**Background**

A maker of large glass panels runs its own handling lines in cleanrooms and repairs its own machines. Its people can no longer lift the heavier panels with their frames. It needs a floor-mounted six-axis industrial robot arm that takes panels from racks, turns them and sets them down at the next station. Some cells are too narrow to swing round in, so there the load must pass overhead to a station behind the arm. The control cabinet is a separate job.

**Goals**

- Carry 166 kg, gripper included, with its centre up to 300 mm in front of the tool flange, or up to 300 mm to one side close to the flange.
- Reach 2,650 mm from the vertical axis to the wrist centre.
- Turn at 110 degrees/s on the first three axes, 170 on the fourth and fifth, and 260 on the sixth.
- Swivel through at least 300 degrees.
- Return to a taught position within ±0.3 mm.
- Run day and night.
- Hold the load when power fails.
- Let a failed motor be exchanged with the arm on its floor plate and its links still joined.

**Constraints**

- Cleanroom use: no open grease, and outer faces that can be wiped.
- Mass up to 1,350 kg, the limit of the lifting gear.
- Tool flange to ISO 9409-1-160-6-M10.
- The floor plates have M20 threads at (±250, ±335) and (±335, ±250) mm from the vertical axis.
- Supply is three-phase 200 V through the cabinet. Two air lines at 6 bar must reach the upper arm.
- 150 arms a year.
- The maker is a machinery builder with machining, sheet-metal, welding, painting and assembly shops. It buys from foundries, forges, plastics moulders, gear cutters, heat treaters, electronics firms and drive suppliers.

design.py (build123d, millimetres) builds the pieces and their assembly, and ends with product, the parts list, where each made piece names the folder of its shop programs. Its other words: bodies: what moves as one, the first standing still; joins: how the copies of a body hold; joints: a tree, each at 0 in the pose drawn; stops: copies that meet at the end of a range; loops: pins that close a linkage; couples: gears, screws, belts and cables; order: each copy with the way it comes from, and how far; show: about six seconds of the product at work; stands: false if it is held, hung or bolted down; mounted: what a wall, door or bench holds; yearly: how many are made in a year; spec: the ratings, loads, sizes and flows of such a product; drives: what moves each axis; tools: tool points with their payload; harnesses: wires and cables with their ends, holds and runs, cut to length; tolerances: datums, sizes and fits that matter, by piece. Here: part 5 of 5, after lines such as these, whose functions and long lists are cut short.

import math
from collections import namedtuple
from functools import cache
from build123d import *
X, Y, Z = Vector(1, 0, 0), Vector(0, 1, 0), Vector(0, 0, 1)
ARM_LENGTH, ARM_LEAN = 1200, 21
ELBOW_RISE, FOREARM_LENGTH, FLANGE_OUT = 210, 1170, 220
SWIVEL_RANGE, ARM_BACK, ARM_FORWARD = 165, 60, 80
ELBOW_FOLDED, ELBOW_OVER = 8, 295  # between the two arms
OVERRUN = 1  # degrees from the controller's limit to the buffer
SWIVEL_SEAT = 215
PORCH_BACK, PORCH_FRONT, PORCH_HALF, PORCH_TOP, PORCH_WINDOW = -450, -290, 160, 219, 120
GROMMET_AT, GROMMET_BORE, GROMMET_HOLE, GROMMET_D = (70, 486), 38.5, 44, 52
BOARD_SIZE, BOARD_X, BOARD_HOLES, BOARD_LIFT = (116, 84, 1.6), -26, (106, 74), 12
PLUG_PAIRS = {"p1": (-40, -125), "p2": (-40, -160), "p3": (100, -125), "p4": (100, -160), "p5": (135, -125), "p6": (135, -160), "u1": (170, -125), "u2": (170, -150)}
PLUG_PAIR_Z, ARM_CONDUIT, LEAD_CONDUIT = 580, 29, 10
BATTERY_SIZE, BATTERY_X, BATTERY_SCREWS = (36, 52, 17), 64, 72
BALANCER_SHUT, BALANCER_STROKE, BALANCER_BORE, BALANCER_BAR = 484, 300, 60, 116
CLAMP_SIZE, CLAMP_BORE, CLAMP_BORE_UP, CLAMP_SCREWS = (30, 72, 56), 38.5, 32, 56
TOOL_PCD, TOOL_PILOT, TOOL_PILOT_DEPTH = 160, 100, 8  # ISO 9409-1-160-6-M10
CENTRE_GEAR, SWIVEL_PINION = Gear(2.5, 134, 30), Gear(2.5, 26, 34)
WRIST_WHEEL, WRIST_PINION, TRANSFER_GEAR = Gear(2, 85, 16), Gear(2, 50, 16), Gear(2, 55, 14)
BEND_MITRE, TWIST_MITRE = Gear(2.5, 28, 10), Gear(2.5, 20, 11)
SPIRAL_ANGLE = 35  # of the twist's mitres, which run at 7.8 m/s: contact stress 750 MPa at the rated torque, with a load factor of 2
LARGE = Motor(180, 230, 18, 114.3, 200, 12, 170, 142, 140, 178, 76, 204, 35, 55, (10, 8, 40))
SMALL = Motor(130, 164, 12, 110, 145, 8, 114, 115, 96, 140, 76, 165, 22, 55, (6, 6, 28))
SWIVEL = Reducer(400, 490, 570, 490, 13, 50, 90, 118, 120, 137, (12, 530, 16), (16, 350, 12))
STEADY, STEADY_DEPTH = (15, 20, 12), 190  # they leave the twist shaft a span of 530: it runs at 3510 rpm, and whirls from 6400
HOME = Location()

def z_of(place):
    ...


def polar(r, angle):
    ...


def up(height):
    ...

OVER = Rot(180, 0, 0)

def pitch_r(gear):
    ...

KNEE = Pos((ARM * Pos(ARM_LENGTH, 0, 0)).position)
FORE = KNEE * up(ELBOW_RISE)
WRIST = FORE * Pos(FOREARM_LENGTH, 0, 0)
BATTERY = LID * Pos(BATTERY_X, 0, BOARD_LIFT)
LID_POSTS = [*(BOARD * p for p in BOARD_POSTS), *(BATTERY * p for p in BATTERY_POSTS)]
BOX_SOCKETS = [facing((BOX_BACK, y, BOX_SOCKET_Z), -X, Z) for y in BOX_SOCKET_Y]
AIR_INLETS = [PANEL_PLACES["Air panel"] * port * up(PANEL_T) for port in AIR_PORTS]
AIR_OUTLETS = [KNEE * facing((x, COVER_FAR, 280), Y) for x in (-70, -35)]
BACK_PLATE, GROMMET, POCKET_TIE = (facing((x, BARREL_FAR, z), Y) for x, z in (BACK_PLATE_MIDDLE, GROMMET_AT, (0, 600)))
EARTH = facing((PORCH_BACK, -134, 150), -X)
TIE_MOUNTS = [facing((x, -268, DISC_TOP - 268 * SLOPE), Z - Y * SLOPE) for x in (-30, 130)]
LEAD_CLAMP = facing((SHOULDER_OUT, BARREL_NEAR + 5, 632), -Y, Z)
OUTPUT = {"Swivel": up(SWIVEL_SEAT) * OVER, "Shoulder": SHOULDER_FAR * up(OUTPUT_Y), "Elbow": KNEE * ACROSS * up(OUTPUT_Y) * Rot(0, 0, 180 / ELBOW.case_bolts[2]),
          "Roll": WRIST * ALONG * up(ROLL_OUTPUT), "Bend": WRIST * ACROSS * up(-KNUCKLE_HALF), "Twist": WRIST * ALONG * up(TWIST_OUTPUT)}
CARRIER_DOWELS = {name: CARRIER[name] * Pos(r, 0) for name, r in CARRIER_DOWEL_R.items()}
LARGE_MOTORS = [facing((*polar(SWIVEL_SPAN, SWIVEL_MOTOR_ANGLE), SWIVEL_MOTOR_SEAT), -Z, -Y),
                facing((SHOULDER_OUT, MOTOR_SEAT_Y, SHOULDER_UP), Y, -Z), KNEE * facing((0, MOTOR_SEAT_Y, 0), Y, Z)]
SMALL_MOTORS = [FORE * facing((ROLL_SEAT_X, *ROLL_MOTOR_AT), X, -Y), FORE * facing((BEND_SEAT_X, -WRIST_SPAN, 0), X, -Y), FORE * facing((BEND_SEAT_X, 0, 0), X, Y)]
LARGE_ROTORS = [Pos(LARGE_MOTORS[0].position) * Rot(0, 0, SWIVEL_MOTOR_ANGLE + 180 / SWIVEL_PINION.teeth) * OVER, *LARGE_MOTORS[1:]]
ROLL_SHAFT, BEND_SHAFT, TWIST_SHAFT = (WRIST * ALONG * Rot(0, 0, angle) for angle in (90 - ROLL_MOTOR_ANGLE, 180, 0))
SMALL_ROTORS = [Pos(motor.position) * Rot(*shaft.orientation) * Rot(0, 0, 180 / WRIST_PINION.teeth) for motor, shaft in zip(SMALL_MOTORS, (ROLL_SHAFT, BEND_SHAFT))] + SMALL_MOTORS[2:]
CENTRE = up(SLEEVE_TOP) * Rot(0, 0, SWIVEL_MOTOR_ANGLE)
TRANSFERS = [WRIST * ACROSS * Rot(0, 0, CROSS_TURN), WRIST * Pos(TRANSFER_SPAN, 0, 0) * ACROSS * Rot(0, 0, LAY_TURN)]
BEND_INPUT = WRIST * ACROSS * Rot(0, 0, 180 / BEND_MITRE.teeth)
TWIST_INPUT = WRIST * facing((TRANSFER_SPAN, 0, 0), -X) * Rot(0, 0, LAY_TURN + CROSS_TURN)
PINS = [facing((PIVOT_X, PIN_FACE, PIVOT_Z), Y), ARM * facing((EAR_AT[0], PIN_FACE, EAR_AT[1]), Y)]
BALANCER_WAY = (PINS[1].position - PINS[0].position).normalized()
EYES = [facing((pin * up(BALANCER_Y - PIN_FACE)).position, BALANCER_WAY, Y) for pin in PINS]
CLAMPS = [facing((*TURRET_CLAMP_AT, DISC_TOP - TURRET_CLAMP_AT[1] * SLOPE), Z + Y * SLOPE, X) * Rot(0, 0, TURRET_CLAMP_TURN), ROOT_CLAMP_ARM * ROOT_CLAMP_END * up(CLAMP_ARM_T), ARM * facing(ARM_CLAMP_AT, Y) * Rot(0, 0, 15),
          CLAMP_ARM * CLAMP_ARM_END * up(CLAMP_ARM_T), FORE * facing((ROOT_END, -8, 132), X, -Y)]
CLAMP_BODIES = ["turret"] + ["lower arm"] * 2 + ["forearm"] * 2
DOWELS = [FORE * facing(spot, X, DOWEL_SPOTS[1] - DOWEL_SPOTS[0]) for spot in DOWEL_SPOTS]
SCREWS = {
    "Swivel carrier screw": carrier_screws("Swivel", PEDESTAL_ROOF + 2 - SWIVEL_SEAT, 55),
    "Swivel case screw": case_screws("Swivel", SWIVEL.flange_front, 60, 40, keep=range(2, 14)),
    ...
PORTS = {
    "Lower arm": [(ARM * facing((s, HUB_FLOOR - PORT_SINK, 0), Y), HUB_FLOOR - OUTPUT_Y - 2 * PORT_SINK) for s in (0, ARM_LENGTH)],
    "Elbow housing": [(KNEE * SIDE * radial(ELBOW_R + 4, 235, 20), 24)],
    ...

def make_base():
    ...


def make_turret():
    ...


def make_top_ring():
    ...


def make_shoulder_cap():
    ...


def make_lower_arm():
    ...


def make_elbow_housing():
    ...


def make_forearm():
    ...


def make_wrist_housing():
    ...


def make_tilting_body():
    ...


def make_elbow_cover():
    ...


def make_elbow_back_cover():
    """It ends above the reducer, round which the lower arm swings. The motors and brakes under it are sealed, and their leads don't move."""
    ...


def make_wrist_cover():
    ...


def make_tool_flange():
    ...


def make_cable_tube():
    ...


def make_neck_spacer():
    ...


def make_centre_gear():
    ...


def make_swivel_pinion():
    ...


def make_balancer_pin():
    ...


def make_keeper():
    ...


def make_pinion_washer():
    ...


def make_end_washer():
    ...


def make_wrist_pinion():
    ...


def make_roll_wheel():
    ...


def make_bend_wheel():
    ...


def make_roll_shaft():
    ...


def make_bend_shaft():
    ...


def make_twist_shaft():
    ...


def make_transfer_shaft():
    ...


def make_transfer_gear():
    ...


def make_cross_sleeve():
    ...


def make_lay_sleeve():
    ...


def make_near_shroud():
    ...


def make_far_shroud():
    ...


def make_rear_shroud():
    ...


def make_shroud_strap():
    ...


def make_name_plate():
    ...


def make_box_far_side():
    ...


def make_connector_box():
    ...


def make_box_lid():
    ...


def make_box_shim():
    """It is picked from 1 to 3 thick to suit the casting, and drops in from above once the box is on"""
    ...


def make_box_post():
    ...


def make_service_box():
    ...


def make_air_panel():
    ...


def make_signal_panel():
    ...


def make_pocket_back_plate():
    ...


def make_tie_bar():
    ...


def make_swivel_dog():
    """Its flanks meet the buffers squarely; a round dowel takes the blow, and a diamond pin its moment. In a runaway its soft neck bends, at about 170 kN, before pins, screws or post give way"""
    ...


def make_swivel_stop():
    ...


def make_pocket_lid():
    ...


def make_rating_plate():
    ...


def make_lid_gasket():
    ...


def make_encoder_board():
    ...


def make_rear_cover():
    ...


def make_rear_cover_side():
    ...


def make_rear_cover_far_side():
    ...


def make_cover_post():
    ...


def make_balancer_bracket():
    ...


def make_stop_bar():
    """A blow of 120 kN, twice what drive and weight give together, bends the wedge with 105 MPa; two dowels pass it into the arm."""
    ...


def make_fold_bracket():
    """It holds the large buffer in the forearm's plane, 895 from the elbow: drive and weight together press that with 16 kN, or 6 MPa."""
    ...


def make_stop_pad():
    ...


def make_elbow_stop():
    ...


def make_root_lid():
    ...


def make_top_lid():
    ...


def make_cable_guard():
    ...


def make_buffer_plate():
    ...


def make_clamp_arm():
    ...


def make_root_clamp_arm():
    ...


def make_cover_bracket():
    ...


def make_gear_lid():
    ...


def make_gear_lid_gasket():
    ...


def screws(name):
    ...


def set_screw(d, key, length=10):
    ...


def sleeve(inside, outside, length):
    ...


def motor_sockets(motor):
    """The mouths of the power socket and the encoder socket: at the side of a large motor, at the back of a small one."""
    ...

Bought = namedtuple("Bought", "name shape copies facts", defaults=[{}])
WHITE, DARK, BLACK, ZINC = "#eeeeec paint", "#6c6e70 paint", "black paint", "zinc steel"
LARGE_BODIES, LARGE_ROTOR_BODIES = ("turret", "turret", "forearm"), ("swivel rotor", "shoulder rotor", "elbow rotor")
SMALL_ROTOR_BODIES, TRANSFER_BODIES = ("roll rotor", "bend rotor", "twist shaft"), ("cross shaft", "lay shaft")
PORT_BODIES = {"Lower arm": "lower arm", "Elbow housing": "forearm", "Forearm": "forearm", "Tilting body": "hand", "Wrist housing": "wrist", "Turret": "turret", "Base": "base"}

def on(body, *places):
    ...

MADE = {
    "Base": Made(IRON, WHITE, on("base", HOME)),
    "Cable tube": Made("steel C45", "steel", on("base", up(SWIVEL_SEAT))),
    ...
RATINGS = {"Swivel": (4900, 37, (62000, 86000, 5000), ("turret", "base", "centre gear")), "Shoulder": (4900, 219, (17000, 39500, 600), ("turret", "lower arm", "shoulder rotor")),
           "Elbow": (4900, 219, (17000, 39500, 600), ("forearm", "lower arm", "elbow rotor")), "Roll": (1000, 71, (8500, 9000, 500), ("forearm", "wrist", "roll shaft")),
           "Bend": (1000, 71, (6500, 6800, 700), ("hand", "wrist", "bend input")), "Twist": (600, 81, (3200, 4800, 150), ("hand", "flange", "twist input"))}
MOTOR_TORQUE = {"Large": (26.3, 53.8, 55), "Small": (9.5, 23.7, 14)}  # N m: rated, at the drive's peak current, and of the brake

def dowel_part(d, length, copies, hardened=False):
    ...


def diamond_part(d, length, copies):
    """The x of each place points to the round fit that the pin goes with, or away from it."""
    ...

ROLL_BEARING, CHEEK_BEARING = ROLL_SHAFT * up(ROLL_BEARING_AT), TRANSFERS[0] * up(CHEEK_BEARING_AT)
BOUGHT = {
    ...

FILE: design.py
    "Board post": Bought(f"STANDOFF M3x{BOARD_LIFT}", lambda: sleeve(3, 4.2, BOARD_LIFT), on("turret", *(post * up(-BOARD_LIFT) for post in LID_POSTS)), {"finish": WHITE}),
    "Dowel": dowel_part(8, 24, on("forearm", DOWELS[0])),
    "Forearm diamond pin": diamond_part(8, 24, on("forearm", DOWELS[1])),
    "Grease plug": Bought("ISO4026 M10x10", lambda: set_screw(10, 5), [(PORT_BODIES[name], place * up(-7)) for name, holes in PORTS.items() for place, _ in holes]),
}

# The body of each screw, where that isn't the base; a list gives one for each screw in turn
SCREW_BODIES = {
    **dict.fromkeys(("Swivel case screw", "Dog screw", "Ring screw", "Bracket screw", "Lid screw", "Board screw", "Rear cover screw", "Post screw", "Cap screw", "Lead clamp screw", "Shoulder case screw", "Tie mount screw", "Back plate screw"), "turret"),
    **dict.fromkeys(("Shoulder carrier screw", "Elbow carrier screw", "Stop bar screw", "Fold bracket screw", "Buffer screw", "Buffer plate screw", "Elbow stop screw", "Hub lid screw", "Root clamp arm screw", "Vent screw"), "lower arm"),
    **dict.fromkeys(("Small motor screw", "Elbow case screw", "Clamp arm screw", "Guard screw", "Forearm screw", "Heel screw", "Name plate screw", "Cover bracket screw", "Cover screw", "Back cover screw", "Roll case screw"), "forearm"),
    **dict.fromkeys(("Bend case screw", "Wrist cover screw", "Cheek screw", "Gear lid screw", "Twist case screw"), "hand"),
    **{"Roll carrier screw": "wrist", "Bend carrier screw": "wrist", "Flange screw": "flange", "Centre gear screw": "centre gear", "Pinion screw": "swivel rotor",
       "Tie bar screw": ["base"] * 2 + ["turret"] * 2, "Large motor screw": ["turret"] * 8 + ["forearm"] * 4, "Input gear screw": LARGE_ROTOR_BODIES[1:], "End screw": SMALL_ROTOR_BODIES,
       "Keeper screw": ["turret", "lower arm"], "Stop bolt": "turret", "Clamp screw": [body for body in CLAMP_BODIES for _ in range(2)]}}

BLACK_SCREWS = ("Stop bolt", "Vent screw", "Guard screw", "Stop bar screw", "Cover screw", "Back cover screw", "Strap screw", "Lead clamp screw", "Clamp screw", "Flange screw", "Box screw",
                "Buffer plate screw", "Name plate screw", "Wrist cover screw", "Cheek screw")


def bodies():
    members = {}
    for name, part in {**MADE, **BOUGHT}.items():
        for k, (body, _) in enumerate(part.copies):
            members.setdefault(body, []).append(f"{name}-{k + 1}")
    for name, body in SCREW_BODIES.items():
        for k in range(len(SCREWS[name].seats)):
            members[body if isinstance(body, str) else body[k]].append(f"{name}-{k + 1}")
    return members


def places(name):
    return SCREWS[name].seats if name in SCREWS else [place for _, place in {**MADE, **BOUGHT}[name].copies]


def bought(name):
    shape = BOUGHT[name].shape()
    return [place * shape for place in places(name)]


if __name__ == "__main__":
    assembly = Compound(children=[
        *[place * make_base() for place in places("Base")],  # Base
        *[place * make_cable_tube() for place in places("Cable tube")],  # Cable tube
        *[place * make_swivel_stop() for place in places("Swivel stop")],  # Swivel stop
        *[place * make_near_shroud() for place in places("Near shroud")],  # Near shroud
        *[place * make_far_shroud() for place in places("Far shroud")],  # Far shroud
        *[place * make_rear_shroud() for place in places("Rear shroud")],  # Rear shroud
        *[place * make_shroud_strap() for place in places("Shroud strap")],  # Shroud strap
        *[place * make_connector_box() for place in places("Connector box")],  # Connector box
        *[place * make_box_far_side() for place in places("Box far side")],  # Box far side
        *[place * make_box_lid() for place in places("Box lid")],  # Box lid
        *[place * make_box_shim() for place in places("Box shim")],  # Box shim
        *[place * make_box_post() for place in places("Box post")],  # Box post
        *[place * make_service_box() for place in places("Service box")],  # Service box
        *[place * make_air_panel() for place in places("Air panel")],  # Air panel
        *[place * make_signal_panel() for place in places("Signal panel")],  # Signal panel
        *[place * make_tie_bar() for place in places("Tie bar")],  # Tie bar
        *[place * make_centre_gear() for place in places("Centre gear")],  # Centre gear
        *[place * make_swivel_pinion() for place in places("Swivel pinion")],  # Swivel pinion
        *[place * make_turret() for place in places("Turret")],  # Turret
        *[place * make_top_ring() for place in places("Top ring")],  # Top ring
        *[place * make_swivel_dog() for place in places("Swivel dog")],  # Swivel dog
        *[place * make_pocket_lid() for place in places("Pocket lid")],  # Pocket lid
        *[place * make_lid_gasket() for place in places("Lid gasket")],  # Lid gasket
        *[place * make_pocket_back_plate() for place in places("Pocket back plate")],  # Pocket back plate
        *[place * make_rating_plate() for place in places("Rating plate")],  # Rating plate
        *[place * make_encoder_board() for place in places("Encoder board")],  # Encoder board
        *[place * make_rear_cover() for place in places("Rear cover")],  # Rear cover
        *[place * make_rear_cover_side() for place in places("Rear cover side")],  # Rear cover side
        *[place * make_rear_cover_far_side() for place in places("Rear cover far side")],  # Rear cover far side
        *[place * make_cover_post() for place in places("Cover post")],  # Cover post
        *[place * make_shoulder_cap() for place in places("Shoulder cap")],  # Shoulder cap
        *[place * make_balancer_bracket() for place in places("Balancer bracket")],  # Balancer bracket
        *[place * make_balancer_pin() for place in places("Balancer pin")],  # Balancer pin
        *[place * make_keeper() for place in places("Keeper")],  # Keeper
        *[place * make_pinion_washer() for place in places("Pinion washer")],  # Pinion washer
        *[place * make_lower_arm() for place in places("Lower arm")],  # Lower arm
        *[place * make_stop_bar() for place in places("Stop bar")],  # Stop bar
        *[place * make_fold_bracket() for place in places("Fold bracket")],  # Fold bracket
        *[place * make_buffer_plate() for place in places("Buffer plate")],  # Buffer plate
        *[place * make_stop_pad() for place in places("Stop pad")],  # Stop pad
        *[place * make_elbow_stop() for place in places("Elbow stop")],  # Elbow stop
        *[place * make_root_lid() for place in places("Root lid")],  # Root lid
        *[place * make_root_clamp_arm() for place in places("Root clamp arm")],  # Root clamp arm
        *[place * make_top_lid() for place in places("Top lid")],  # Top lid
        *[place * make_elbow_housing() for place in places("Elbow housing")],  # Elbow housing
        *[place * make_forearm() for place in places("Forearm")],  # Forearm
        *[place * make_name_plate() for place in places("Name plate")],  # Name plate
        *[place * make_clamp_arm() for place in places("Clamp arm")],  # Clamp arm
        *[place * make_cable_guard() for place in places("Cable guard")],  # Cable guard
        *[place * make_cover_bracket() for place in places("Cover bracket")],  # Cover bracket
        *[place * make_elbow_cover() for place in places("Elbow cover")],  # Elbow cover
        *[place * make_elbow_back_cover() for place in places("Elbow back cover")],  # Elbow back cover
        *[place * make_wrist_pinion() for place in places("Wrist pinion")],  # Wrist pinion
        *[place * make_end_washer() for place in places("End washer")],  # End washer
        *[place * make_roll_wheel() for place in places("Roll wheel")],  # Roll wheel
        *[place * make_bend_wheel() for place in places("Bend wheel")],  # Bend wheel
        *[place * make_roll_shaft() for place in places("Roll shaft")],  # Roll shaft
        *[place * make_bend_shaft() for place in places("Bend shaft")],  # Bend shaft
        *[place * make_twist_shaft() for place in places("Twist shaft")],  # Twist shaft
        *[place * make_wrist_housing() for place in places("Wrist housing")],  # Wrist housing
        *[place * make_neck_spacer() for place in places("Neck spacer")],  # Neck spacer
        *[place * make_tilting_body() for place in places("Tilting body")],  # Tilting body
        *[place * make_cross_sleeve() for place in places("Cross sleeve")],  # Cross sleeve
        *[place * make_lay_sleeve() for place in places("Lay sleeve")],  # Lay sleeve
        *[place * make_transfer_shaft() for place in places("Transfer shaft")],  # Transfer shaft
        *[place * make_transfer_gear() for place in places("Transfer gear")],  # Transfer gear
        *[place * make_gear_lid() for place in places("Gear lid")],  # Gear lid
        *[place * make_gear_lid_gasket() for place in places("Gear lid gasket")],  # Gear lid gasket
        *[place * make_wrist_cover() for place in places("Wrist cover")],  # Wrist cover
        *[place * make_tool_flange() for place in places("Tool flange")],  # Tool flange
        *bought("Swivel case"),  # Swivel case
        *bought("Swivel carrier"),  # Swivel carrier
        *bought("Swivel input"),  # Swivel input
        *bought("Shoulder case"),  # Shoulder case
        *bought("Shoulder carrier"),  # Shoulder carrier
        *bought("Shoulder input"),  # Shoulder input
        *bought("Elbow case"),  # Elbow case
        *bought("Elbow carrier"),  # Elbow carrier
        *bought("Elbow input"),  # Elbow input
        *bought("Roll case"),  # Roll case
        *bought("Roll carrier"),  # Roll carrier
        *bought("Roll input"),  # Roll input

        *bought("Bend case"),  # Bend case
        *bought("Bend carrier"),  # Bend carrier
        *bought("Bend input"),  # Bend input
        *bought("Twist case"),  # Twist case
        *bought("Twist carrier"),  # Twist carrier
        *bought("Twist input"),  # Twist input
        *bought("Large stator"),  # Large stator
        *bought("Large rotor"),  # Large rotor
        *bought("Large brake"),  # Large brake
        *bought("Large encoder"),  # Large encoder
        *bought("Small stator"),  # Small stator
        *bought("Small rotor"),  # Small rotor
        *bought("Small brake"),  # Small brake
        *bought("Small encoder"),  # Small encoder
        *bought("Large O-ring"),  # Large O-ring
        *bought("Small O-ring"),  # Small O-ring
        *bought("Swivel case O-ring"),  # Swivel case O-ring
        *bought("Swivel carrier O-ring"),  # Swivel carrier O-ring
        *bought("Shoulder case O-ring"),  # Shoulder case O-ring
        *bought("Elbow case O-ring"),  # Elbow case O-ring
        *bought("Hub O-ring"),  # Hub O-ring
        *bought("Wrist cover O-ring"),  # Wrist cover O-ring
        *bought("Knuckle O-ring"),  # Knuckle O-ring
        *bought("Tube O-ring"),  # Tube O-ring
        *bought("Tube seal"),  # Tube seal
        *bought("Cheek seal"),  # Cheek seal
        *bought("Roll bearing outer"),  # Roll bearing outer
        *bought("Roll bearing inner"),  # Roll bearing inner
        *bought("Neck bearing outer"),  # Neck bearing outer
        *bought("Neck bearing inner"),  # Neck bearing inner
        *bought("Cheek bearing outer"),  # Cheek bearing outer
        *bought("Cheek bearing inner"),  # Cheek bearing inner
        *bought("Transfer bearing outer"),  # Transfer bearing outer
        *bought("Transfer bearing inner"),  # Transfer bearing inner
        *bought("Small needle bearing"),  # Small needle bearing
        *bought("Steady needle bearing"),  # Steady needle bearing
        *bought("Large needle bearing"),  # Large needle bearing
        *bought("Thrust bearing"),  # Thrust bearing
        *bought("Mitre shim"),  # Mitre shim
        *bought("Neck shim"),  # Neck shim
        *bought("Transfer shim"),  # Transfer shim
        *bought("Gear circlip"),  # Gear circlip
        *bought("Large circlip"),  # Large circlip
        *bought("Mitre circlip"),  # Mitre circlip
        *bought("Bearing circlip"),  # Bearing circlip
        *bought("Bend mitre"),  # Bend mitre
        *bought("Twist mitre"),  # Twist mitre
        *bought("Transfer mitre"),  # Transfer mitre
        *bought("Coupling"),  # Coupling
        *bought("Coupling set screw"),  # Coupling set screw
        *bought("Large key"),  # Large key
        *bought("Small key"),  # Small key
        *bought("Thin key"),  # Thin key
        *bought("Mitre key"),  # Mitre key
        *bought("Balancer cylinder"),  # Balancer cylinder
        *bought("Balancer rod"),  # Balancer rod
        *bought("Shoulder buffer"),  # Shoulder buffer
        *bought("Swivel buffer"),  # Swivel buffer
        *bought("Rear buffer"),  # Rear buffer
        *bought("Elbow buffer"),  # Elbow buffer
        *bought("Grommet"),  # Grommet
        *bought("Gasket bush"),  # Gasket bush
        *bought("Harness clamp"),  # Harness clamp
        *bought("Lead clamp"),  # Lead clamp
        *bought("Tie mount"),  # Tie mount
        *bought("Base socket"),  # Base socket
        *bought("Air fitting"),  # Air fitting
        *bought("Port plug"),  # Port plug
        *bought("Fitting nut"),  # Fitting nut
        *bought("Panel nut"),  # Panel nut
        *bought("Socket nut"),  # Socket nut
        *bought("Cover nut"),  # Cover nut
        *bought("Cover stand-off"),  # Cover stand-off
        *bought("Cover washer"),  # Cover washer
        *bought("Joint washer"),  # Joint washer
        *bought("Bracket dowel"),  # Bracket dowel
        *bought("Dog dowel"),  # Dog dowel
        *bought("Dog diamond pin"),  # Dog diamond pin
        *bought("Stop dowel"),  # Stop dowel
        *bought("Stop bar dowel"),  # Stop bar dowel
        *bought("Carrier dowel"),  # Carrier dowel
        *bought("Battery"),  # Battery
        *bought("Board post"),  # Board post
        *bought("Dowel"),  # Dowel
        *bought("Forearm diamond pin"),  # Forearm diamond pin
        *bought("Grease plug"),  # Grease plug
        *screws("Swivel carrier screw"),  # Swivel carrier screw
        *screws("Swivel case screw"),  # Swivel case screw
        *screws("Dog screw"),  # Dog screw
        *screws("Tube screw"),  # Tube screw
        *screws("Centre gear screw"),  # Centre gear screw
        *screws("Ring screw"),  # Ring screw
        *screws("Shroud screw"),  # Shroud screw
        *screws("Strap screw"),  # Strap screw
        *screws("Box screw"),  # Box screw
        *screws("Box lid screw"),  # Box lid screw
        *screws("Socket screw"),  # Socket screw
        *screws("Panel screw"),  # Panel screw
        *screws("Tie bar screw"),  # Tie bar screw
        *screws("Back plate screw"),  # Back plate screw
        *screws("Earth screw"),  # Earth screw
        *screws("Large motor screw"),  # Large motor screw
        *screws("Small motor screw"),  # Small motor screw
        *screws("Input gear screw"),  # Input gear screw
        *screws("Pinion screw"),  # Pinion screw
        *screws("End screw"),  # End screw
        *screws("Keeper screw"),  # Keeper screw
        *screws("Bracket screw"),  # Bracket screw
        *screws("Lid screw"),  # Lid screw
        *screws("Board screw"),  # Board screw
        *screws("Rear cover screw"),  # Rear cover screw
        *screws("Post screw"),  # Post screw
        *screws("Cap screw"),  # Cap screw
        *screws("Tie mount screw"),  # Tie mount screw
        *screws("Lead clamp screw"),  # Lead clamp screw
        *screws("Shoulder case screw"),  # Shoulder case screw
        *screws("Shoulder carrier screw"),  # Shoulder carrier screw
        *screws("Elbow case screw"),  # Elbow case screw
        *screws("Elbow carrier screw"),  # Elbow carrier screw
        *screws("Stop bar screw"),  # Stop bar screw
        *screws("Fold bracket screw"),  # Fold bracket screw
        *screws("Stop bolt"),  # Stop bolt
        *screws("Buffer screw"),  # Buffer screw
        *screws("Elbow stop screw"),  # Elbow stop screw
        *screws("Hub lid screw"),  # Hub lid screw
        *screws("Vent screw"),  # Vent screw
        *screws("Buffer plate screw"),  # Buffer plate screw
        *screws("Clamp screw"),  # Clamp screw
        *screws("Clamp arm screw"),  # Clamp arm screw
        *screws("Root clamp arm screw"),  # Root clamp arm screw
        *screws("Guard screw"),  # Guard screw
        *screws("Forearm screw"),  # Forearm screw
        *screws("Heel screw"),  # Heel screw
        *screws("Name plate screw"),  # Name plate screw
        *screws("Cover bracket screw"),  # Cover bracket screw
        *screws("Cover screw"),  # Cover screw
        *screws("Back cover screw"),  # Back cover screw
        *screws("Roll case screw"),  # Roll case screw
        *screws("Roll carrier screw"),  # Roll carrier screw
        *screws("Bend carrier screw"),  # Bend carrier screw
        *screws("Bend case screw"),  # Bend case screw
        *screws("Wrist cover screw"),  # Wrist cover screw
        *screws("Cheek screw"),  # Cheek screw
        *screws("Gear lid screw"),  # Gear lid screw
        *screws("Twist case screw"),  # Twist case screw
        *screws("Flange screw"),  # Flange screw
    ])


# ---------------------------------------------------------------- order of assembly


def place_of(copy):
    name, _, number = copy.rpartition("-")
    return places(name)[int(number) - 1]


def put(copies, way, travel):
    return {"put": [copies] if isinstance(copies, str) else copies, "from": way, "travel": travel}


def drive_in(name, first=1, last=None):
    """Steps that bring screws, plugs or keys in along their own axes."""
    ways = {}
    for k in range(first, (last or len(places(name))) + 1):
        ways.setdefault(tuple(round(v, 6) for v in z_of(places(name)[k - 1])), []).append(f"{name}-{k}")
    return [put(copies, way, SCREWS[name].length + 2 if name in SCREWS else 20) for way, copies in ways.items()]


def one(name, k):
    return drive_in(name, k, k)[0]


def singly(name):
    """Screws and washers round the forearm come in from the side, one by one."""
    offsets, length = [seat.position - FORE.position for seat in places(name)], SCREWS[name].length if name in SCREWS else 0
    return [{"put": [f"{name}-{k + 1}"], "path": [z_of(seat) * (length + 8), Vector(0, at.Y, at.Z).normalized() * 260]} for k, (seat, at) in enumerate(zip(places(name), offsets))]


def group(name, way, travel, first, *steps_after):
    """A sub-assembly that is built aside and then brought in; way may be a path of several moves."""
    arrival = {"put": [f"@{name}"], "path": way} if isinstance(way, list) else put(f"@{name}", way, travel)
    return [{"group": name, "steps": [{"put": [first] if isinstance(first, str) else first}, *steps_after]}, arrival]


def reducer(name):
    return [f"{name} {part}-1" for part in ("case", "carrier", "input")]


def carrier_dowel(name):
    return one("Carrier dowel", list(CARRIER_DOWELS).index(name) + 1)


def ringed_reducer(name, way, travel, ring, *fittings):
    """A reducer gets its dowel, and the O-ring on its pilot, before it goes in."""
    return group(f"{name.lower()} reducer", way, travel, reducer(name), carrier_dowel(name), put(ring, -way, 30), *fittings)


def plugs(piece):
    first = [name for name, holes in PORTS.items() for _ in holes].index(piece)
    return drive_in("Grease plug", first + 1, first + len(PORTS[piece]))


def bearing(name, k=1):
    return [f"{name} bearing outer-{k}", f"{name} bearing inner-{k}"]


def motor(size, k, way, travel, *fittings, screwing=None):
    parts = [f"{size} {part}-{k}" for part in ("stator", "rotor", "brake", "encoder")]
    seal = put(f"{size} O-ring-{k}", z_of(place_of(parts[0])), 70)
    return [*group(f"{size.lower()} motor {k}", way, travel, parts, seal, one(f"{size} key", k), *fittings), *(screwing or drive_in(f"{size} motor screw", 4 * k - 3, 4 * k))]


def pinion(k):
    return put(f"Wrist pinion-{k}", X, 60), put(f"End washer-{k}", X, 50), one("End screw", k)


def key_pair(name, seat, way):
    """The two keys of a seat come in over the shaft's nearer end, and drop into their ways."""
    return [{"put": [copy], "path": [z_of(place_of(copy)) * 3.5, way * 120]} for copy in (f"{name}-{2 * seat - 1}", f"{name}-{2 * seat}")]


def transfer(k, housing, *mitre):
    return group(f"transfer {k}", Y, 120, f"Transfer shaft-{k}", *key_pair("Mitre key", 2 * k + 1, -Y), *mitre, put(f"Transfer shim-{k}", Y, 90), put(bearing("Transfer", k), Y, 90),
                 put(housing, Y, 90), put(bearing("Transfer", k + 2), Y, 40), put(f"Transfer shim-{k + 2}", Y, 40), *key_pair("Mitre key", 2 * k + 2, Y))


def wound_in(sub_assembly, shaft, hand):
    """A sub-assembly turns as it comes in, so that its spiral mitre winds into mesh."""
    mean_r = pitch_r(TWIST_MITRE) - TWIST_MITRE.width / math.sqrt(8)
    built, arrival = sub_assembly
    return [built, {**arrival, "lead": hand * round(2 * math.pi * mean_r * math.sqrt(2) / math.tan(math.radians(SPIRAL_ANGLE))), "at": shaft.position}]


WRIST_STEPS = [
    *group("bend drive", -X, 260, "Bend shaft-1", put("Steady needle bearing-1", X, STEADY_DEPTH + 5), put("Steady needle bearing-2", -X, STEADY_DEPTH + 5), *drive_in("Small needle bearing"),
           put(bearing("Neck", 1), X, 50), put(bearing("Neck", 2), X, 50), put("Mitre shim-1", X, 30), *key_pair("Thin key", 4, X)),
    put("Neck shim-1", -X, 880), put("Neck spacer-1", -X, 880), {"put": ["Bend mitre-1"], "path": [X * 36, -Y * 120]}, put("Twist shaft-1", -X, 960),
    {"put": ["Thrust bearing-1"], "path": [X * 28, Y * 120]}, *({"put": [f"Mitre key-{k}"], "path": [way * 5, X * 14, way * 120]} for k, way in ((3, Y), (4, -Y))),
    {"put": ["Twist mitre-1"], "path": [X * 24, Y * 120]}, {"put": ["Mitre circlip-1"], "path": [X * 8, Y * 120]}, put(bearing("Cheek"), Y, 30), *drive_in("Cheek seal"), *plugs("Wrist housing"),
    *group("hand", X, 260, "Tilting body-1", *plugs("Tilting body")),
    *wound_in(transfer(1, "Cross sleeve-1", put("Transfer mitre-1", -Y, 30), put("Mitre circlip-2", -Y, 10)), TRANSFERS[0], -1),
    *transfer(2, "Lay sleeve-1"), {"put": ["Transfer mitre-2"], "path": [-Y * 22, X * 150]}, {"put": ["Mitre circlip-3"], "path": [-Y * 8, X * 150]},  # through the nose
    put("Transfer gear-1", Y, 40), put("Transfer gear-2", Y, 40), *drive_in("Gear circlip"), put("Gear lid gasket-1", Y, 20), put("Gear lid-1", Y, 20), *drive_in("Gear lid screw"),
    *group("bend reducer", -Y, 110, reducer("Bend"), carrier_dowel("Bend"), put("Knuckle O-ring-1", Y, 40), put("Mitre shim-2", Y, 30), *key_pair("Thin key", 5, Y), put("Bend mitre-2", Y, 40)), *drive_in("Bend carrier screw"),
    put("Wrist cover O-ring-1", -Y, 40), put("Wrist cover-1", -Y, 50), *drive_in("Bend case screw"), *drive_in("Wrist cover screw"), *drive_in("Cheek screw"),
    *wound_in(ringed_reducer("Twist", X, 90, "Hub O-ring-3", *key_pair("Mitre key", 7, -X), put("Twist mitre-2", -X, 30), put("Mitre circlip-4", -X, 10)), TWIST_INPUT, 1), *drive_in("Twist case screw"),
    put("Tool flange-1", X, 30), *drive_in("Flange screw")]
FOREARM_STEPS = [
    *plugs("Forearm"), *group("roll drive", -X, 700, "Roll shaft-1", put(bearing("Roll"), -X, 60), put("Large needle bearing-1", -X, 20), *drive_in("Thin key", 1, 4)),
    put("Bearing circlip-1", -X, 100), put("Roll wheel-1", -X, 100), put("Large circlip-3", -X, 100),
    *group("roll reducer", X, 60, reducer("Roll"), carrier_dowel("Roll"), put("Hub O-ring-4", X, 10)), *singly("Roll case screw"),
    *group("wrist", X, 760, "Wrist housing-1", *WRIST_STEPS), *singly("Roll carrier screw"),
    *key_pair("Thin key", 3, -X), put("Bend wheel-1", -X, 70), put("Thrust bearing-2", -X, 50), *key_pair("Mitre key", 1, -X),
    put("Coupling-1", -X, 40), *drive_in("Coupling set screw"),  # it cools with a feeler gauge behind the thrust bearing, which sets the twist shaft's end play
    put("Name plate-1", -Y, 30), *drive_in("Name plate screw")]
TWIST_MOTOR_SCREWING = [{"put": [f"Small motor screw-{k}" for k in pair], "path": [-X * back, way * 250]} for pair, back, way in (((9, 12), 108, Y), ((10, 11), 28, -Y))]
ELBOW_STEPS = [
    # Liquid gasket seals the faces of the gear case; it is not drawn
    *plugs("Elbow housing"), put(["Dowel-1", "Forearm diamond pin-1"], X, 20), *group("forearm", X, 60, "Forearm-1", *FOREARM_STEPS), *singly("Joint washer"), *singly("Forearm screw"), *drive_in("Heel screw"),
    *motor("Small", 3, [-X * 36, Z * 20, -X * 28, Z * 240], 0, screwing=TWIST_MOTOR_SCREWING), *motor("Small", 2, -X, 130, *pinion(2)),
    *motor("Small", 1, -X, 300, *pinion(1)),
    *ringed_reducer("Elbow", Y, 130, "Elbow case O-ring-1", put("Hub O-ring-2", Y, 10)), *drive_in("Elbow case screw"), *motor("Large", 3, -Y, 80), one("Input gear screw", 2),
    *group("cover bracket", -Y, 30, "Cover bracket-1", *drive_in("Cover nut")), *drive_in("Cover bracket screw"), *drive_in("Cover stand-off")]
ORDER = [
    {"put": ["Base-1"]}, put("Tube O-ring-1", Z, 20), put("Cable tube-1", Z, 50), *drive_in("Tube screw"), *plugs("Base"),
    *group("swivel stop", Z, 60, "Swivel stop-1", *drive_in("Swivel buffer")),
    *group("turret", Z, 240, "Turret-1", *plugs("Turret"), put("Tube seal-1", -Z, 110), put("Top ring-1", -Z, 70), *drive_in("Ring screw"),
           *ringed_reducer("Swivel", -Z, 90, "Swivel case O-ring-1", put("Swivel carrier O-ring-1", -Z, 10), put("Centre gear-1", Z, 20), *drive_in("Centre gear screw")), *drive_in("Swivel case screw"),
           put(["Dog dowel-1", "Dog diamond pin-1"], -Z, 30), put("Swivel dog-1", -Z, 60), *drive_in("Dog screw")),
    *drive_in("Swivel carrier screw"),
    *motor("Large", 1, Z, 130, put("Swivel pinion-1", -Z, 60), put("Pinion washer-1", -Z, 20), *drive_in("Pinion screw")),
    *ringed_reducer("Shoulder", Y, 130, "Shoulder case O-ring-1", put("Hub O-ring-1", Y, 10)), *drive_in("Shoulder case screw"), *motor("Large", 2, -Y, 200), one("Input gear screw", 1),
    put("Tie bar-1", -X, 10), *drive_in("Tie bar screw"), *drive_in("Earth screw"),
    put("Pocket back plate-1", Y, 10), *drive_in("Back plate screw"), *drive_in("Grommet"), one("Harness clamp", 1), *drive_in("Clamp screw", 1, 2),
    *drive_in("Bracket dowel"), *group("bracket", Z, 30, "Balancer bracket-1", put("Balancer pin-1", Y, 80), one("Large circlip", 1)),
    put([f"Bracket screw-{k}" for k in (1, 2, 3)], Z, 170), *drive_in("Stop pad"), *drive_in("Stop bolt"),
    *group("lower arm", Y, 60, "Lower arm-1", put("Balancer pin-2", Y, 80), one("Large circlip", 2), *plugs("Lower arm"),
           *drive_in("Stop bar dowel"), *group("stop bar", -Y, 40, "Stop bar-1", put(["Shoulder buffer-1", "Shoulder buffer-2"], -Y, 60), *drive_in("Buffer screw")), *drive_in("Stop bar screw"),
           one("Stop dowel", 2), put("Fold bracket-1", -Y, 40), put([f"Fold bracket screw-{k}" for k in (1, 2, 3)], -Y, 220),
           *drive_in("Buffer plate"), *drive_in("Buffer plate screw"), *drive_in("Elbow buffer"), *drive_in("Vent screw"),
           one("Stop dowel", 1), *group("elbow stop", -Y, 60, "Elbow stop-1", *drive_in("Rear buffer")), *drive_in("Elbow stop screw")),
    *drive_in("Shoulder carrier screw"),
    # The balancer is pinned in vented, so that its rod slides by hand to suit any pose. Once its keepers are on, and the arm is locked upright, it is charged through its valve
    # to its rated pressure. For an exchange the arm is locked there again, and the balancer is vented before a keeper comes off.
    put(["Balancer cylinder-1", "Balancer rod-1"], Y, 120), put(["Keeper-1", "Keeper-2"], Y, 10), *drive_in("Keeper screw"),
    *group("upper arm", -Y, 60, "Elbow housing-1", *ELBOW_STEPS), *drive_in("Elbow carrier screw"), put(["Root lid-1", "Top lid-1"], Y, 50), *drive_in("Hub lid screw"),
    put("Root clamp arm-1", Y, 20), *drive_in("Root clamp arm screw"), one("Harness clamp", 5), *drive_in("Clamp screw", 9),
    *group("back cover", Y, 300, "Elbow back cover-1", *drive_in("Air fitting", 3, 4), *drive_in("Fitting nut", 5, 6)), *drive_in("Cover washer", 6, 9), *drive_in("Back cover screw"),
    put("Clamp arm-1", -Z, 20), *drive_in("Clamp arm screw"), put("Cable guard-1", Y, 120), *drive_in("Guard screw"),
    *drive_in("Harness clamp", 2, 4), *drive_in("Clamp screw", 3, 8), *drive_in("Lead clamp"), *drive_in("Lead clamp screw"), *drive_in("Tie mount"), *drive_in("Tie mount screw"),
    *group("rear shroud", -X, 140, "Rear shroud-1", put(["Shroud strap-2", "Shroud strap-3"], X, 20), *drive_in("Strap screw", 4, 5)),
    *group("connector box", -X, 120, "Connector box-1", put("Box far side-1", Y, 20), put([f"Box post-{k + 1}" for k in range(4)], Z, 220), *group("service box", -Y, 20, "Service box-1", *drive_in("Panel nut")),
           put("Box lid-2", -Z, 40), *drive_in("Box lid screw", 5, 8), *drive_in("Base socket"), *drive_in("Socket screw"), *drive_in("Socket nut")),
    {"put": ["Box shim-1", "Box shim-2"], "path": [-X * 50, Z * 200]}, *drive_in("Box screw"),
    *group("pocket lid", -Y, 50, "Pocket lid-1", put([f"Board post-{k + 1}" for k in range(6)], -Y, 25), put("Lid gasket-1", Y, 30), *drive_in("Gasket bush"),
           put("Encoder board-1", Y, 20), put("Battery-1", Y, 30), *drive_in("Board screw")),
    *drive_in("Lid screw"), *drive_in("Rating plate"), put("Box lid-1", Z, 40), *drive_in("Box lid screw", 1, 4),
    *group("air panel", -Y, 20, "Air panel-1", *drive_in("Air fitting", 1, 2), *drive_in("Port plug"), *drive_in("Fitting nut", 1, 4)), put("Signal panel-1", -Y, 10), *drive_in("Panel screw"),
    put("Shoulder cap-1", -Y, 160), *drive_in("Cap screw"), put("Cover post-1", Z, 20),
    *group("rear cover", -X, 420, "Rear cover-1", put("Rear cover side-1", -Y, 70), put("Rear cover far side-1", Y, 20)), *drive_in("Rear cover screw"), *drive_in("Post screw"),
    *group("far shroud", Vector(*polar(1, 60)), 200, "Far shroud-1", put("Shroud strap-1", -X, 20), one("Strap screw", 2)), put("Near shroud-1", Vector(*polar(1, -73)), 200),
    *drive_in("Shroud screw"), one("Strap screw", 1), one("Strap screw", 3), one("Strap screw", 6), put("Elbow cover-1", -Y, 300), *drive_in("Cover washer", 1, 5), *drive_in("Cover screw")]

PRESSED = [
    ("Tube seal-1", "Turret-1"), ("Cheek seal-1", "Wrist housing-1"), ("Swivel stop-1", "Base-1"), ("Dog dowel-1", "Swivel case-1"), ("Dog diamond pin-1", "Swivel case-1"),
    ("Dowel-1", "Elbow housing-1"), ("Forearm diamond pin-1", "Elbow housing-1"),
    *((f"Carrier dowel-{k}", f"{name} carrier-1") for k, name in enumerate(CARRIER_DOWELS, 1)), ("Balancer pin-1", "Balancer bracket-1"), ("Balancer pin-2", "Lower arm-1"),
    *((f"Board post-{k + 1}", "Pocket lid-1") for k in range(6)), ("Roll wheel-1", "Roll shaft-1"), ("Bend wheel-1", "Bend shaft-1"),
    ("Roll bearing inner-1", "Roll shaft-1"), ("Roll bearing outer-1", "Forearm-1"), ("Large needle bearing-1", "Roll shaft-1"),
    ("Cheek bearing outer-1", "Wrist housing-1"), ("Bend mitre-1", "Bend shaft-1"), ("Bend mitre-2", "Bend input-1"),
    ("Twist mitre-1", "Twist shaft-1"), ("Twist mitre-2", "Twist input-1"), ("Coupling-1", "Twist shaft-1"), *((f"Panel nut-{k + 1}", "Service box-1") for k in range(8)),
    *(pair for k, housing in ((1, "Cross sleeve-1"), (2, "Lay sleeve-1")) for pair in (
        (f"Bracket dowel-{k}", "Turret-1"), (f"Cover nut-{k}", "Cover bracket-1"), (f"Small needle bearing-{k}", "Bend shaft-1"),
        (f"Steady needle bearing-{k}", "Bend shaft-1"), (f"Stop dowel-{k}", "Lower arm-1"), (f"Stop bar dowel-{k}", "Lower arm-1"),
        (f"Neck bearing inner-{k}", "Bend shaft-1"), (f"Neck bearing outer-{k}", "Wrist housing-1"), (housing, "Tilting body-1"),
        (f"Wrist pinion-{k}", f"Small rotor-{k}"), (f"Transfer mitre-{k}", f"Transfer shaft-{k}"), (f"Transfer gear-{k}", f"Transfer shaft-{k}"),
        *((f"Transfer bearing inner-{n}", f"Transfer shaft-{k}") for n in (k, k + 2))))]
WELDED = [("Rear cover side-1", "Rear cover-1"), ("Rear cover far side-1", "Rear cover-1"), ("Service box-1", "Connector box-1"),
          ("Box far side-1", "Connector box-1"), *((f"Box post-{k + 1}", "Box far side-1" if k % 2 else "Connector box-1") for k in range(4))]  # TIG; the seams that show are ground smooth


# The cabinet holds the drives, the brake outputs and the two-channel stop circuit. That is of category 1: the drives brake at their peak current, then the brakes drop and the power is cut.
# Rails, all from the cabinet but the last:
#   200 V three-phase from each axis's servo drive: 22 A for axes 1 to 3 (socket x1), 9 A for axes 4 to 6 (socket x2), and 45 or 22.5 A for a second,
#     each to its motor by single cores, whose PE earths the motor and the casting that it is bolted to
#   24 V from each axis's brake output, 1.5 A or 0.8 A: two more cores in that motor's plugs
#   5 V, 0.7 A (socket x3), held by two sense wires at the encoder board, behind its fuse; the farthest encoder gets 4.9 V
#   a screened serial pair for each encoder (socket x3): to the encoder board, and on with the 5 V in one screened cable to each encoder
#   3.3 V from the 3.6 V battery, through the encoder board's diode to all encoders
# Three harnesses part at plug pairs in the turret's pocket. The swivel twists the base's by 370 degrees a metre: its cores bear 1100, its pairs 420.


def end(copy, plug, place, **more):
    return {"on": copy, "by": plug, "at": place.position, "out": z_of(place), **more}


def clamped(copy, place, height):
    return {"by": copy, "at": (place * up(height)).position, "along": Plane(place).x_dir}


def at_elbow(*point):
    return (KNEE * Pos(*point)).position


def pair_half(name, mate):
    """One half of a plug pair or a hose union in the pocket; the base's half is the upper one."""
    plug, mm2 = ("Powerpole 2x3", 6) if name in ("p1", "p2", "p3") else ("Mega-Fit 2x3", 4)
    kind = {"by": plug, "mm2": mm2, "keyed": f"coded housing {name}"} if name[0] == "p" else {"by": "fitting"}
    return {name: {**kind, "body": "turret", "at": (*PLUG_PAIRS[name], PLUG_PAIR_Z), "out": -Z if mate == "Base" else Z, "row": X, "mates": f"{mate}.{name}"}}


def motor_ends(axis):
    size, motor, place = ("Large", LARGE, LARGE_MOTORS[axis - 1]) if axis < 4 else ("Small", SMALL, SMALL_MOTORS[axis - 4])
    power, signal = (place * socket for socket in motor_sockets(motor))
    k, angled, keyed = (axis - 1) % 3 + 1, {1: {"exit": Z}, 3: {"exit": -X}}.get(axis, {}), f"keyed insert {axis}"
    return {f"m{axis}": end(f"{size} stator-{k}", "M23" if axis < 4 else "M17", power, keyed=keyed, **angled), f"e{axis}": end(f"{size} encoder-{k}", "M12 8", signal, keyed=keyed),
            f"j{axis}": {"board": "Encoder board-1", "ref": f"J{axis}", "keyed": "numbered, and cut to reach its own header"}, **pair_half(f"p{axis}", "Base")}


def motor_wires(axis, start, finish, pins_before=0):
    size, amps, brake = (6 if start == "x1" else 4, 22, 1.5) if axis < 4 else (1.5, 9, 0.8)  # in the base, all six motors' cores lie in one bundle
    cores = [("U", size, "red", amps), ("V", size, "white", amps), ("W", size, "black", amps), ("PE", size, "green-yellow", 0), ("BRAKE+", 1.5, "brown", brake), ("BRAKE-", 1.5, "blue", brake)]
    return [[f"{net}{axis}", f"{start}.{pins_before + k}", f"{finish}.{k}", f"{mm2} mm2 {colour} PTFE flex 600 V", load] for k, (net, mm2, colour, load) in enumerate(cores, 1)]


def encoder_cable(axis):
    cores = [("+5VE", "red", 0.11), ("0V", "black", 0.11), (f"SD{axis}+", "blue", 0.01), (f"SD{axis}-", "violet", 0.01), ("VBAT", "orange", 0.0001), ("SCREEN", "grey", 0)]
    return {"kind": "6x0.25 screened twisted-pair robot cable", "d": 6.5, "from": f"j{axis}", "to": f"e{axis}", "cores": [[net, str(k), str(k), *rest] for k, (net, *rest) in enumerate(cores, 1)]}


def data_pair(axis):
    cores = [(f"SD{axis}+", "blue", 0.01), (f"SD{axis}-", "violet", 0.01), ("SCREEN", "grey", 0)]  # the last core of each screened cable is its drain wire
    return {"kind": "3x0.25 screened twisted-pair robot cable", "d": 4.8, "from": "x3", "to": "j7", "cores": [[net, str(k), str(k), *rest] for k, (net, *rest) in enumerate(cores, 3 * axis - 2)]}


def hoses(first):
    return [{"kind": "PU hose 6x4", "d": 6, "from": f"air{first + k}", "to": f"u{k + 1}"} for k in range(2)]


def sleeved(*via):
    return {"via": via, "cover": "sleeve"}


def in_conduit(bore_d, *via):
    return {"via": via, "cover": f"conduit {bore_d}"}


def merged(tables):
    return {name: row for table in tables for name, row in table.items()}


AXES, TURRET_AXES, ARM_AXES, UNIONS = range(1, 7), (1, 2), range(3, 7), ("u1", "u2")
AIR_ENDS = [{f"air{k}": end(f"Air fitting-{k}", "fitting", place * up(-12) * OVER)} for k, place in enumerate(places("Air fitting"), 1)]
# The two-part clamps are drawn and put as one piece each; their caps come off to take the harness
HARNESSES = [
    {"name": "Base", "after": "@connector box",
     "ends": {**{f"x{k}": end("Connector box-1", "heavy-duty", place * up(-14) * OVER, drawn=f"Base socket-{k}", amps=40, keyed="coding pins") for k, place in enumerate(BOX_SOCKETS, 1)},
              **merged(AIR_ENDS[:2]), **merged(pair_half(name, "Turret" if name in ("p1", "p2") else "Arm") for name in PLUG_PAIRS),
              "earth": end("Base-1", "ring M6", EARTH, out=Y, row=-X), "j7": {"board": "Encoder board-1", "ref": "J7"}, "j9": {"board": "Encoder board-1", "ref": "J9"}},
     "holds": {"porch": {"tie": "Tie bar-1", "at": (PORCH_BACK - 20, 0, 85), "along": X},
               "pocket": {"tie": "Pocket back plate-1", "at": (POCKET_TIE * up(-15)).position, "along": Z},
               "fan": {"at": (55, -65, 690), "along": Vector(1, -2, 0).normalized()},
               "board": {"at": (20, -150, 570), "along": Vector(0, -1, -1).normalized()}},
     "runs": [["x1", 275, (-530, -30, 150), "earth"], sleeved("x1", 205, "porch"), sleeved("x2", 175, "porch"), sleeved("x3", 205, "porch"),
              ["air1", 305, (-600, -120, 62), "porch"], ["air2", 285, (-575, -120, 62), "porch"],
              sleeved("porch", 1005, (-260, 0, 75), (-90, 0, 70), (0, 0, 200), (0, 0, 430), "pocket", 165, "fan"),  # the sleeve is a dry PTFE braid, as it rubs where it passes the tube
              *(["fan", length, name] for name, length in zip(PLUG_PAIRS, (165, 185, 135, 155, 155, 180, 190, 200))), sleeved("fan", 185, "board"), ["board", 82, "j7"], ["board", 100, "j9"]],
     "wires": [*(wire for axis in AXES for wire in motor_wires(axis, "x1" if axis < 4 else "x2", f"p{axis}", (axis - 1) % 3 * 6)), ["PE", "x1.19", "earth.1", "4 mm2 green-yellow"],
               ["+5V", "x3.21", "j9.1", "1 mm2 red flex", 0.7], ["0V", "x3.22", "j9.2", "1 mm2 black flex", 0.7],
               ["+5VE", "x3.19", "j7.19", "0.25 mm2 red flex", 0.001], ["0V", "x3.20", "j7.20", "0.25 mm2 black flex", 0.001]],
     "cables": [*(data_pair(axis) for axis in AXES), *hoses(1)]},
    {"name": "Turret", "after": "@connector box",
     "ends": merged(motor_ends(axis) for axis in TURRET_AXES),
     "holds": {"leads": {"at": (-40, -55, 620), "along": Vector(0, 1, 2).normalized()},
               "roof": {"at": (-130, -40, 790), "along": Vector(-1, -0.5, -0.5).normalized()},
               "lead": clamped("Lead clamp-1", LEAD_CLAMP, 34),
               **{f"t{k}": {"tie": f"Tie mount-{k}", "at": (place * up(13)).position, "along": X} for k, place in enumerate(TIE_MOUNTS, 1)}},
     "runs": [["p1", 160, (-40, -95, 535), "leads"], ["p2", 200, (-40, -115, 520), "leads"], ["j1", 225, "leads"], ["j2", 235, "leads"],
              sleeved("leads", 310, (-20, 0, 740), (-60, -10, 810), "roof"), sleeved("roof", 285, (-200, -130, 710), "m1"), ["roof", 250, (-170, -150, 700), "e1"],
              sleeved("roof", 510, (-150, -130, 700), (-125, -170, 540), (-120, -230, 475), "t1", 162, "t2"),
              in_conduit(LEAD_CONDUIT, "t2", 320, (215, -270, 468), "lead", 59, "m2"), ["t2", 365, (265, -250, 650), "e2"]],
     "wires": [wire for axis in TURRET_AXES for wire in motor_wires(axis, f"p{axis}", f"m{axis}")],
     "cables": [encoder_cable(axis) for axis in TURRET_AXES]},
    {"name": "Arm", "after": "@connector box",
     "ends": merged([*(motor_ends(axis) for axis in ARM_AXES), *AIR_ENDS[2:], *(pair_half(name, "Base") for name in UNIONS)]),
     "holds": {"root": {"at": (GROMMET_AT[0], -20, GROMMET_AT[1]), "along": Y},
               "elbow": {"at": at_elbow(170, -140, 335), "along": -X},
               **{f"c{k}": clamped(f"Harness clamp-{k}", place, CLAMP_BORE_UP) for k, place in enumerate(CLAMPS, 1)}},
     "runs": [*([name, length, "root"] for name, length in dict(p3=165, p4=200, p5=175, p6=200, u1=200, u2=215, j3=265, j4=265, j5=250, j6=245).items()),
              in_conduit(ARM_CONDUIT, "root", 194, GROMMET.position, "c1", 990, (-105, 365, 485), (75, 495, 440), (270, 370, 495), "c2", 728, "c3"),
              in_conduit(ARM_CONDUIT, "c3", 1200, (3, 430, 1519), (-122, 555, 1679), (-142, 615, 1899), (3, 515, 2049), "c4"),
              in_conduit(ARM_CONDUIT, "c4", 560, at_elbow(390, 250, 180), at_elbow(380, 215, 310), at_elbow(345, 90, 340), "c5"), sleeved("c5", 262, "elbow"),
              sleeved("elbow", 530, at_elbow(-70, -130, 290), at_elbow(-115, -135, 170), "m3"), ["elbow", 405, at_elbow(20, -230, 290), "e3"],
              sleeved("elbow", 345, at_elbow(-30, -130, 335), "m4"), ["elbow", 410, at_elbow(-70, -90, 335), "e4"],
              sleeved("elbow", 435, at_elbow(-50, -130, 320), at_elbow(-85, -170, 245), "m5"), ["elbow", 440, at_elbow(-50, -120, 330), at_elbow(-115, -125, 265), "e5"],
              sleeved("elbow", 475, at_elbow(-80, -40, 280), "m6"), ["elbow", 415, at_elbow(-90, -70, 270), "e6"],
              ["elbow", 445, at_elbow(-60, -60, 300), "air3"], ["elbow", 420, at_elbow(-30, -60, 290), "air4"]],
     "wires": [wire for axis in ARM_AXES for wire in motor_wires(axis, f"p{axis}", f"m{axis}")],
     "cables": [*(encoder_cable(axis) for axis in ARM_AXES), *hoses(3)]},
    {"name": "Battery", "after": "Battery-1",
     "ends": {"cells": end("Battery-1", "lead", BATTERY * up(BATTERY_SIZE[2]), row=Z, pitch=2.5), "j8": {"board": "Encoder board-1", "ref": "J8"}},
     "runs": [["cells", 90, "j8"]],
     "wires": [["BAT+", "cells.1", "j8.1", "AWG24 red", 0.0006], ["0V", "cells.2", "j8.2", "AWG24 black", 0.0006]]}]

# ---------------------------------------------------------------- motion


def hinge(name, parent, child, place, span=None, way=None):
    joint = {"name": name, "type": "hinge", "on": parent, "moves": child, "at": place.position, "axis": way or z_of(place)}
    return {**joint, "range": span} if span else joint


def geared(follower, driver, ratio, *between, **kind):
    return {"follows": follower, "drive": driver, "ratio": ratio, "between": between, **kind}


def servo(joint, size, k, stage, speed, **more):
    """A drive: the motor's torque through its gearing at 85%, or the reducer's rating if that is less."""
    limit, ratio = RATINGS[joint.title()][:2]
    rated, peak = (min(0.85 * torque * ratio * stage // 10 * 10, most) for torque, most in zip(MOTOR_TORQUE[size], (limit, 2.5 * limit)))
    return {"joint": joint, "by": [f"{size} stator-{k}", f"{size} rotor-{k}"], "rated": rated, "peak": peak, "speed": speed, "brake": True, **more}


RATIO = {name: rating[1] for name, rating in RATINGS.items()}
SWIVEL_STAGE, WRIST_STAGE = CENTRE_GEAR.teeth / SWIVEL_PINION.teeth, WRIST_WHEEL.teeth / WRIST_PINION.teeth
PAYLOAD, TOOL_POINT = 166, (WRIST * Pos(FLANGE_OUT, 0, 0)).position
ELBOW_OPENING = 90 - ARM_LEAN
BALANCER_LENGTH = (PINS[1].position - PINS[0].position).length

SWIVEL_CASE_SEAT = SWIVEL_SEAT + SWIVEL.flange_back
SWIVEL_REGISTER = (SWIVEL.pilot / 2, 0, SWIVEL_CASE_SEAT + 10)

product = {
    "name": "Six-axis cleanroom robot arm, 166 kg",
    "yearly": 150,
    "pieces": {**{name: {"folder": name.lower().replace(" ", "_"), "material": part.material, "finish": part.finish} for name, part in MADE.items()},
               **{name: {"bought": part.name, **part.facts} for name, part in BOUGHT.items()},
               **{name: {"bought": f"ISO4762 M{s.d}x{s.length}", "finish": "blackened steel" if name in BLACK_SCREWS else ZINC} for name, s in SCREWS.items()}},
    "bodies": bodies(),
    "joins": [[*pair, "press"] for pair in PRESSED] + [[*pair, "weld"] for pair in WELDED] + [["Rating plate-1", "Turret-1", "glue"]],
    "joints": [
        hinge("swivel", "base", "turret", HOME, [-SWIVEL_RANGE, SWIVEL_RANGE]),
        hinge("shoulder", "turret", "lower arm", OUTPUT["Shoulder"], [ARM_LEAN - ARM_BACK, ARM_LEAN + ARM_FORWARD]),
        hinge("elbow", "lower arm", "forearm", OUTPUT["Elbow"], [ELBOW_FOLDED - ELBOW_OPENING, ELBOW_OVER - ELBOW_OPENING], -Y),
        hinge("roll", "forearm", "wrist", OUTPUT["Roll"], [-360, 360]),
        hinge("bend", "wrist", "hand", OUTPUT["Bend"], [-135, 135]),
        hinge("twist", "hand", "flange", OUTPUT["Twist"], [-360, 360]),
        hinge("centre gear", "turret", "centre gear", CENTRE),
        hinge("swivel rotor", "turret", "swivel rotor", LARGE_ROTORS[0], way=Z),
        hinge("shoulder rotor", "turret", "shoulder rotor", LARGE_ROTORS[1]),
        hinge("elbow rotor", "forearm", "elbow rotor", LARGE_ROTORS[2]),
        hinge("roll shaft", "forearm", "roll shaft", ROLL_BEARING),
        hinge("roll rotor", "forearm", "roll rotor", SMALL_ROTORS[0]),
        hinge("bend input", "wrist", "bend input", BEND_INPUT),
        hinge("bend shaft", "wrist", "bend shaft", BEND_SHAFT),
        hinge("bend rotor", "forearm", "bend rotor", SMALL_ROTORS[1]),
        hinge("twist input", "hand", "twist input", TWIST_INPUT, way=X),
        hinge("lay shaft", "hand", "lay shaft", TRANSFERS[1]),
        hinge("cross shaft", "hand", "cross shaft", TRANSFERS[0]),
        hinge("twist shaft", "forearm", "twist shaft", SMALL_ROTORS[2]),
        hinge("balancer", "turret", "balancer", EYES[0], way=Y),
        {"name": "balancer rod", "type": "slide", "on": "balancer", "moves": "balancer rod", "at": EYES[1].position, "axis": BALANCER_WAY, "range": [BALANCER_SHUT - BALANCER_LENGTH, BALANCER_SHUT + BALANCER_STROKE - BALANCER_LENGTH]}],
    "stops": [{"joint": joint, "at": at, "between": pair} for joint, at, *pair in (
        ("swivel", -SWIVEL_RANGE - OVERRUN, "Swivel dog-1", "Swivel buffer-1"), ("swivel", SWIVEL_RANGE + OVERRUN, "Swivel dog-1", "Swivel buffer-2"),
        ("shoulder", ARM_LEAN + ARM_FORWARD + OVERRUN, "Shoulder buffer-1", "Stop pad-1"), ("shoulder", ARM_LEAN - ARM_BACK - OVERRUN, "Shoulder buffer-2", "Stop pad-2"),
        ("elbow", ELBOW_FOLDED - ELBOW_OPENING - OVERRUN, "Roll case-1", "Elbow buffer-1"), ("elbow", ELBOW_OVER - ELBOW_OPENING + OVERRUN, "Elbow housing-1", "Rear buffer-1"))],
    "loops": [{"between": ["balancer rod", "lower arm"], "at": EYES[1].position, "axis": Y}],
    # Each couple names one driver. In truth the bend rotor follows bend shaft + roll, and the twist shaft cross shaft + bend + roll
    "couples": [
        geared("centre gear", "swivel", -RATIO["Swivel"], "Swivel input-1", "Swivel carrier-1", unit=True),
        geared("swivel rotor", "centre gear", -SWIVEL_STAGE, "Swivel pinion-1", "Centre gear-1"),
        geared("shoulder rotor", "shoulder", RATIO["Shoulder"], "Shoulder input-1", "Shoulder carrier-1", unit=True),
        geared("elbow rotor", "elbow", RATIO["Elbow"], "Elbow input-1", "Elbow carrier-1", unit=True),
        geared("roll shaft", "roll", RATIO["Roll"], "Roll input-1", "Roll carrier-1", unit=True),
        geared("roll rotor", "roll shaft", -WRIST_STAGE, "Wrist pinion-1", "Roll wheel-1"),
        geared("bend input", "bend", -RATIO["Bend"], "Bend input-1", "Bend case-1", unit=True),
        geared("bend shaft", "bend input", -1, "Bend mitre-1", "Bend mitre-2"),
        geared("bend rotor", "bend shaft", -WRIST_STAGE, "Wrist pinion-2", "Bend wheel-1"),
        geared("twist input", "twist", RATIO["Twist"], "Twist input-1", "Twist carrier-1", unit=True),
        geared("lay shaft", "twist input", -1, "Transfer mitre-2", "Twist mitre-2"),
        geared("cross shaft", "lay shaft", -1, "Transfer gear-1", "Transfer gear-2"),
        geared("twist shaft", "cross shaft", 1, "Twist mitre-1", "Transfer mitre-1")],
    # The balancer gives up to 5600 N m. With the payload's centre 300 mm beyond the flange, the shoulder's drive is left 4400 N m at most and the elbow's 4160, of 4890 rated.
    # If the power fails at full speed and stretch, the brakes alone, 12000 N m at either joint, stop the falling shoulder in 38 degrees and the elbow in 14.
    "drives": [
        servo("swivel", "Large", 1, SWIVEL_STAGE, 110), servo("shoulder", "Large", 2, 1, 110), servo("elbow", "Large", 3, 1, 110), servo("roll", "Small", 1, WRIST_STAGE, 170),
        servo("bend", "Small", 2, WRIST_STAGE, 170, **{"with": "roll"}), servo("twist", "Small", 3, 1, 260, **{"with": "bend"})],  # the twist motor turns with roll too
    "tools": [{"on": "Tool flange-1", "at": TOOL_POINT, "payload_kg": PAYLOAD}],
    # The pilots of the swivel's reducer and motor set its gears' centre distance
    "tolerances": {"Turret": {"datums": [(SWIVEL.flange / 2 - 5, 0, SWIVEL_CASE_SEAT), SWIVEL_REGISTER],
                              "features": [{"at": SWIVEL_REGISTER, "size": "H7"}, {"at": (LARGE_MOTORS[0] * Pos(LARGE.pilot / 2, 0, 3)).position, "size": "H8", "position": 0.1}]}},
    "harnesses": HARNESSES,
    "order": ORDER,
    "show": [{"move": dict(zip(("swivel", "shoulder", "elbow", "roll", "bend", "twist"), pose)), "seconds": seconds} for pose, seconds in (
        ((-50, 60, 30, 0, 60, 0), 1.3), ((-50, 25, 25, 0, 90, 90), 0.9), ((120, 30, 40, 90, 45, 180), 1.9), ((120, 65, 40, 180, -65, 90), 1.1), ((0, 0, 0, 0, 0, 0), 1.6))],
    "stands": False,
    "mounted": ["Base-1"],
    "spec": {"grams": 1120000, "volts": 200, "mates": [["Tool flange-1", f"PCD {TOOL_PCD}"]],
             "loads": [{"on": "Tool flange-1", "newtons": round(9.81 * PAYLOAD), "way": -Z, "at": TOOL_POINT}],
             "flows": [{"of": "air", "bar": 6, "in": (inlet * up(12)).position, "out": (outlet * up(12)).position, "bore": 4} for inlet, outlet in zip(AIR_INLETS, AIR_OUTLETS)]},
}
